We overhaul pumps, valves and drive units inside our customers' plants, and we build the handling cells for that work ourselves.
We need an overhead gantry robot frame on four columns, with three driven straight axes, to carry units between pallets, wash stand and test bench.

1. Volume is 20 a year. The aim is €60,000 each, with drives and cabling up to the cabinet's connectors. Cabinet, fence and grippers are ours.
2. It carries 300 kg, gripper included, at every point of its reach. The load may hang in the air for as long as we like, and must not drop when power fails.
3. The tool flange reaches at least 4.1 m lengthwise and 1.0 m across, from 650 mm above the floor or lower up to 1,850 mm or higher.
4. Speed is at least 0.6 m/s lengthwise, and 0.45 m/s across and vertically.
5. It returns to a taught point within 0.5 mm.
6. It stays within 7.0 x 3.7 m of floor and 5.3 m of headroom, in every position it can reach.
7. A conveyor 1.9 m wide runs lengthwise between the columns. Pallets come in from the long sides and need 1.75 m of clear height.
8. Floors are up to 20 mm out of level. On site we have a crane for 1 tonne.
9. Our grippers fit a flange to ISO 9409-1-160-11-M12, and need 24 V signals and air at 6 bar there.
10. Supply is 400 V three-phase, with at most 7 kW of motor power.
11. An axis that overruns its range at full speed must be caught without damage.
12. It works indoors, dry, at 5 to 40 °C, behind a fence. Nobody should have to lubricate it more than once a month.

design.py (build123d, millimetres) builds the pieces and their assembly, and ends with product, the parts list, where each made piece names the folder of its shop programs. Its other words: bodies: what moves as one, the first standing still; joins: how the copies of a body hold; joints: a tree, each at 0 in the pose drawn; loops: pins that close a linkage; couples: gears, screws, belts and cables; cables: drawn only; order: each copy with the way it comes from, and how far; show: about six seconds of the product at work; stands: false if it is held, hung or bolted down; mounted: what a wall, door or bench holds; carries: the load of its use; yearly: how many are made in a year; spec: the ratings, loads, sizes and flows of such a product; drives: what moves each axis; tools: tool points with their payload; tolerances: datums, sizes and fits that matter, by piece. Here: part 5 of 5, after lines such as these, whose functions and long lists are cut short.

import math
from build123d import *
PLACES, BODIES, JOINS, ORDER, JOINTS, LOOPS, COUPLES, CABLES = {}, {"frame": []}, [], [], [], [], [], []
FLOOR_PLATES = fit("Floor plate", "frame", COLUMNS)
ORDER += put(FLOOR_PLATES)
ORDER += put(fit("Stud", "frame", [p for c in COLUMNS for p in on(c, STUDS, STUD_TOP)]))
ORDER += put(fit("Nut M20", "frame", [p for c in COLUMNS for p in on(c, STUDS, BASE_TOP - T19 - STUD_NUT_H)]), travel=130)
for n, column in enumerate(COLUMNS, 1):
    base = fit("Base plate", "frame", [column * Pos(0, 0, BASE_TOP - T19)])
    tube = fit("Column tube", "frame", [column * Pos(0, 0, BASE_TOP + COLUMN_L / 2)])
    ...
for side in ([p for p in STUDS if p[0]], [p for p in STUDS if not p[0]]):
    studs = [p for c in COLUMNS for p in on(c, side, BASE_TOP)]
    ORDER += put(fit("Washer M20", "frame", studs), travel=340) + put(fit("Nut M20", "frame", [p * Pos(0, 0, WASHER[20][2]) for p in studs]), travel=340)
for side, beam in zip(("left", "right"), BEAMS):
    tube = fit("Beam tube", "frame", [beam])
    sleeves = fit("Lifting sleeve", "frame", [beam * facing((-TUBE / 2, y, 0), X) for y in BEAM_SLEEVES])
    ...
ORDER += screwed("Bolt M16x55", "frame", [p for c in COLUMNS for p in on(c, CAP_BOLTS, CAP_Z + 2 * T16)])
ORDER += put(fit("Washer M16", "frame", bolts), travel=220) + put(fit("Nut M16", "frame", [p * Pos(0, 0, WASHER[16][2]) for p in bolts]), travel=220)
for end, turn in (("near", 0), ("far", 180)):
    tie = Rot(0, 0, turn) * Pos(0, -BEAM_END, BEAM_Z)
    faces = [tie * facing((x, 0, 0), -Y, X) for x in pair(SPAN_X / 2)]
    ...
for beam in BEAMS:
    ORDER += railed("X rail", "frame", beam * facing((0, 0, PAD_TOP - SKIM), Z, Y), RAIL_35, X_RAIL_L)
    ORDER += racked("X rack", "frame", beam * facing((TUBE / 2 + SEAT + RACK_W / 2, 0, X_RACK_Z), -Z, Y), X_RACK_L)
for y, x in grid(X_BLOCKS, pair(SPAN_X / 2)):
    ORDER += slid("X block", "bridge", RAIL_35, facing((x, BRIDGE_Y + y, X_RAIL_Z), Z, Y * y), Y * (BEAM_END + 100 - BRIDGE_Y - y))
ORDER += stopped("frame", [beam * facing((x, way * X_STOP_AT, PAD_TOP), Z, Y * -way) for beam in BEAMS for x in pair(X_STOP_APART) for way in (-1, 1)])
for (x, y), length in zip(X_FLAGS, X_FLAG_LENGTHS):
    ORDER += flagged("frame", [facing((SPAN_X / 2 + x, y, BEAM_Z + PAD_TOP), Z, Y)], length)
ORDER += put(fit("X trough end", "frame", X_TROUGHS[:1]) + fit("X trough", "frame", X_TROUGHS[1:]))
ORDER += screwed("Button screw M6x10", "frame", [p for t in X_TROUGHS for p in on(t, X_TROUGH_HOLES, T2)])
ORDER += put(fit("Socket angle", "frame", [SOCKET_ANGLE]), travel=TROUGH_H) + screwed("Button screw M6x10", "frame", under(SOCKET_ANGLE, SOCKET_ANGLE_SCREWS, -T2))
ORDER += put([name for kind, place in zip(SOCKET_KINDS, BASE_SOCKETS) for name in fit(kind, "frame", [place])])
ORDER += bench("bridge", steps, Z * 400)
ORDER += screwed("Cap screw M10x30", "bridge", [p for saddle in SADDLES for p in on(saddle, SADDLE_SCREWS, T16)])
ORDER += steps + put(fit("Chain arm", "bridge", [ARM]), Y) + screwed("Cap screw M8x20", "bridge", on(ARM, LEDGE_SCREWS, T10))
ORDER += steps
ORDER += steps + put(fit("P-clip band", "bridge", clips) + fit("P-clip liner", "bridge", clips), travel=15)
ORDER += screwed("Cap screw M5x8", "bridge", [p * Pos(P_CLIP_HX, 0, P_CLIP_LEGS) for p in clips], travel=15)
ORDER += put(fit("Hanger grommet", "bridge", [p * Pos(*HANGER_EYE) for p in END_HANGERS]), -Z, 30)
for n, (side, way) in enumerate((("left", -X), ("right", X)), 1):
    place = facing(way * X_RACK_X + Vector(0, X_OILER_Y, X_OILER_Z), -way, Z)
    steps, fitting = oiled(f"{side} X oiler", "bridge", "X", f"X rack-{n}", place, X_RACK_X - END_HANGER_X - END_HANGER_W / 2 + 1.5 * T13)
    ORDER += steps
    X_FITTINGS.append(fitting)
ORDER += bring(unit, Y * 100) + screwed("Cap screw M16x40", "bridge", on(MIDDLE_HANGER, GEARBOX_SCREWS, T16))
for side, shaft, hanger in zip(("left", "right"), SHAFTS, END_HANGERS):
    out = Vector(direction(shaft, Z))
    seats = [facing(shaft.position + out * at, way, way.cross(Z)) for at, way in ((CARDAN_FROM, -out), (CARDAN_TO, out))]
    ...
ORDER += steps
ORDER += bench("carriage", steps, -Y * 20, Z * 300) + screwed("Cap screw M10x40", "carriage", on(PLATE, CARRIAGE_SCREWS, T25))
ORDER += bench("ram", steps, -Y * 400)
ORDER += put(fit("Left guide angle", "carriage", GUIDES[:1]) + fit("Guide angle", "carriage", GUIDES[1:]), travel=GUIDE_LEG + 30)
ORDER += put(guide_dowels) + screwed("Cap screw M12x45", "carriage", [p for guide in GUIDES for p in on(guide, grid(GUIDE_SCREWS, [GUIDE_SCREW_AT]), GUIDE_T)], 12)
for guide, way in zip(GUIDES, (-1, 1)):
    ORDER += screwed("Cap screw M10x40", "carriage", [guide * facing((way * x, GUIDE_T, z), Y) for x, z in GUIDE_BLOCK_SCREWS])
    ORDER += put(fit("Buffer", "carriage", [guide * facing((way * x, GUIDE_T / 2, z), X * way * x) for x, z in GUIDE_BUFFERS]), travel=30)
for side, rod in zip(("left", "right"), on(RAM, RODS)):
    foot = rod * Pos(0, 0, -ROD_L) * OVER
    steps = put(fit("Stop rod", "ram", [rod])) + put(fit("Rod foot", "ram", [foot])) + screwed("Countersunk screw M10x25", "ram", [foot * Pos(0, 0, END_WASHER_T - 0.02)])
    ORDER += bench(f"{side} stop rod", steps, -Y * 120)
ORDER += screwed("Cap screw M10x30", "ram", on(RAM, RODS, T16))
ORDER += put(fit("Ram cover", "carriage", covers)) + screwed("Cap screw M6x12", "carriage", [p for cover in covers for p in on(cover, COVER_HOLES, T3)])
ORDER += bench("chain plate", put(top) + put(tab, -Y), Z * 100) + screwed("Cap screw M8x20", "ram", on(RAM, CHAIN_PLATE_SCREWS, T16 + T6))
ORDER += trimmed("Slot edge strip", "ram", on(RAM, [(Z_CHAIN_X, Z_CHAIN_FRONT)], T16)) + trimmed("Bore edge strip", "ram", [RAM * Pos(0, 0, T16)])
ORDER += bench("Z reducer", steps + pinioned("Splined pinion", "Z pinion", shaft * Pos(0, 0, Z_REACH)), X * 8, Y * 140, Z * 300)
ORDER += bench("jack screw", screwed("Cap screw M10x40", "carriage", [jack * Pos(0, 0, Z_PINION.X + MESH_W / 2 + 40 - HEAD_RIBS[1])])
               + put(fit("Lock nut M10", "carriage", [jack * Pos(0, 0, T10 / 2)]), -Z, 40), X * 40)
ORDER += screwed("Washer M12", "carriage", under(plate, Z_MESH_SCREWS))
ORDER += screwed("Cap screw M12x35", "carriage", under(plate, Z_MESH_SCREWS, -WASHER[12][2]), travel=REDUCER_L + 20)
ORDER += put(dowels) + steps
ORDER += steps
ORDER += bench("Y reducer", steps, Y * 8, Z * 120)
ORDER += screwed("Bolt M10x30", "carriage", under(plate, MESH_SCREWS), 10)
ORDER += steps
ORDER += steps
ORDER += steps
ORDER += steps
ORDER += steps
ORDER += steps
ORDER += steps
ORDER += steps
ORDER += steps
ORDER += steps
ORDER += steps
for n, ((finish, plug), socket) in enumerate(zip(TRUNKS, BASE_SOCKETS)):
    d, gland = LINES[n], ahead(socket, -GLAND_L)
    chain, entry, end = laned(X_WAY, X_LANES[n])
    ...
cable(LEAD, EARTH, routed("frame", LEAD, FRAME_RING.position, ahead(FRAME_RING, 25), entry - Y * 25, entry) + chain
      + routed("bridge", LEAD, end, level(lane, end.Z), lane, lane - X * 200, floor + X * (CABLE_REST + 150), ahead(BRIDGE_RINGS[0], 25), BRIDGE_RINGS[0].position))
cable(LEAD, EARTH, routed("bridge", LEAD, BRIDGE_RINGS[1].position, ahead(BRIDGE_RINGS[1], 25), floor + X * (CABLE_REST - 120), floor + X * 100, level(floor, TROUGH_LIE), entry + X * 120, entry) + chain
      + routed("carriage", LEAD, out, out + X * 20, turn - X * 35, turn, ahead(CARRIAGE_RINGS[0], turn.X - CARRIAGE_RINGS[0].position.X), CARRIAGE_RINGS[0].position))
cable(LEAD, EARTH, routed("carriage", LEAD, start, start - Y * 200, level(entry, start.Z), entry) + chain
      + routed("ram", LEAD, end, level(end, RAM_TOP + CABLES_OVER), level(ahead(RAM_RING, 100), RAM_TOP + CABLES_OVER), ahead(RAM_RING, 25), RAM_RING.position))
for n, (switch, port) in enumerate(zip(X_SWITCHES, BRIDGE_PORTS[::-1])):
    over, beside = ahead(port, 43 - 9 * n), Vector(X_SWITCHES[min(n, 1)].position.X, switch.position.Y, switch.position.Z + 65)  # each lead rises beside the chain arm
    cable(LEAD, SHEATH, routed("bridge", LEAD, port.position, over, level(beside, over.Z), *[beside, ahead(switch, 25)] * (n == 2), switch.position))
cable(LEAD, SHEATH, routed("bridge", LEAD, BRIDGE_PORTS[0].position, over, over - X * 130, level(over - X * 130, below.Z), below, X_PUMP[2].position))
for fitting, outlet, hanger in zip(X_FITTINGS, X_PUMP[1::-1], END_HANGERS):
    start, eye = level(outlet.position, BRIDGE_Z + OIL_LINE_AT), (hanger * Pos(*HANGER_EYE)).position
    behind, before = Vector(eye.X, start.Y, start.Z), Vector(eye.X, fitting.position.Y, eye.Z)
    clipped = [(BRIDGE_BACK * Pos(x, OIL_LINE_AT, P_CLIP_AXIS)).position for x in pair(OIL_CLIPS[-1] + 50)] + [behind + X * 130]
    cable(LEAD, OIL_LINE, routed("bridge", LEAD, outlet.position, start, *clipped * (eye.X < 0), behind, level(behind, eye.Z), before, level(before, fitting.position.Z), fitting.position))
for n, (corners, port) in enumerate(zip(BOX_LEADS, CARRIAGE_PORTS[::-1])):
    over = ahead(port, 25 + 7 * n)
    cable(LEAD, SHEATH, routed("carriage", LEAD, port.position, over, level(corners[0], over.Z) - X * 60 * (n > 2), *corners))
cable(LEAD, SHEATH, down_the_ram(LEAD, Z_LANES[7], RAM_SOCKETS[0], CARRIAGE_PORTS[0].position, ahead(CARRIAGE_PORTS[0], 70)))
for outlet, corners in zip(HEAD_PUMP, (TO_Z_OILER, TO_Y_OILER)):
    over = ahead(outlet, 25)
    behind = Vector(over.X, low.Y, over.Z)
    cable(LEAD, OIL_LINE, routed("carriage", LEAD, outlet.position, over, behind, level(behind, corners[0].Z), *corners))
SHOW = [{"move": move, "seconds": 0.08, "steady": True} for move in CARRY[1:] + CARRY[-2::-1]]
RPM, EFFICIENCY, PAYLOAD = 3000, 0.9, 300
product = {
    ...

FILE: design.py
    # The cabinet stands apart, and its cables plug into the socket angle in the near end of the X trough.
    # 400 V three-phase, from the cabinet's main switch, 25 A breaker and contactor, for the three servo drivers, which trip on overload and short circuit:
    #   X driver 2 kW, 6 A, limited to 9 A, 10 A fuses: orange 4 x 2.5 mm2 (12 mm) and a green encoder cable (8 mm), through the X chain.
    #   Y driver 1 kW, 3 A, 9 A peak, 6 A fuses: orange 4 x 1.5 mm2 (10 mm) and a green encoder cable, through the X and Y chains.
    #   Z driver 4 kW, 10 A, 30 A peak, 16 A fuses: orange 4 x 4 + 2 x 1 mm2 (14 mm) and a green encoder cable, through the X and Y chains.
    #   Each driver feeds its encoder with 5 V, 0.2 A. A 40 ohm, 2 kW braking resistor on their common DC link takes the 2.2 kW that the sinking load returns.
    #   Motor cables end in M23 power connectors, encoder cables in M17 and the 24 V trunks in 19-pole M23 signal connectors; none fits another's socket.
    # Earth: each motor by its cable's green-yellow core; the frame from the cabinet, at the screw in the X trough; bridge, carriage and ram from there by 6 mm2 wires.
    # 24 V, 10 A, from the cabinet's supply:
    #   Z brake, 1 A, 2 A fuse, from the Z driver's brake relay, by the extra pair in its motor cable.
    #   Bridge box, 2 A fuse, by a black 12 x 0.5 mm2 trunk: two X limit switches and the X home switch to PLC inputs 1 to 3, the X racks' oil pump (0.2 A) from output 3.
    #   Carriage box, 4 A fuse, by a second trunk: the Y and Z switches to inputs 4 to 9, the Y and Z racks' oil pump (0.2 A) from output 1,
    #   and the tool socket at the foot of the ram (2 A, input 10, output 2), through the Z chain.
    #   Guard lock on the fence's door, 0.3 A to open, from the safety relay's standstill output: the door stays shut until all three axes stand.
    # The stop button on the cabinet and the door's switch work a safety relay with a delayed output (stop category 1, SS1): the drivers brake at peak torque,
    #   X, which is limited to 1.5 times rated torque, within 80 mm and Y and Z within 25; after 0.5 s the relay opens the contactor and the drivers' STO inputs, and drops the Z brake. A limit switch brakes its axis likewise.
    #   The switches are normally closed (pin 1 plus, 3 minus, 2 signal), so a broken lead, a loose plug or a blown fuse reads as a tripped limit.
    # If the mains fail or a driver trips, the Z brake drops at once, and the X and Y drivers' dynamic brake relays short their motors through resistors; X's are chosen for at most 1.5 times rated torque.
    # The racks, pinions and cardan shafts run open, so the robot works only inside that fence.
    # Air at 6 bar goes by a 10 mm hose through all three chains to the coupling at the foot of the ram.
    "cables": CABLES,
    "order": ORDER,
    "show": SHOW,
    "stands": False,
    "mounted": FLOOR_PLATES,  # eight M16 floor anchors hold each plate, and aren't drawn
    "carries": [{"on": ["Tool plate-1"], "newtons": round(PAYLOAD * 9.81)}],
    "spec": {"grams": 3000000, "volts": 400, "watts": 7000, "mates": [["Tool plate-1", "PCD 160"]]},
}
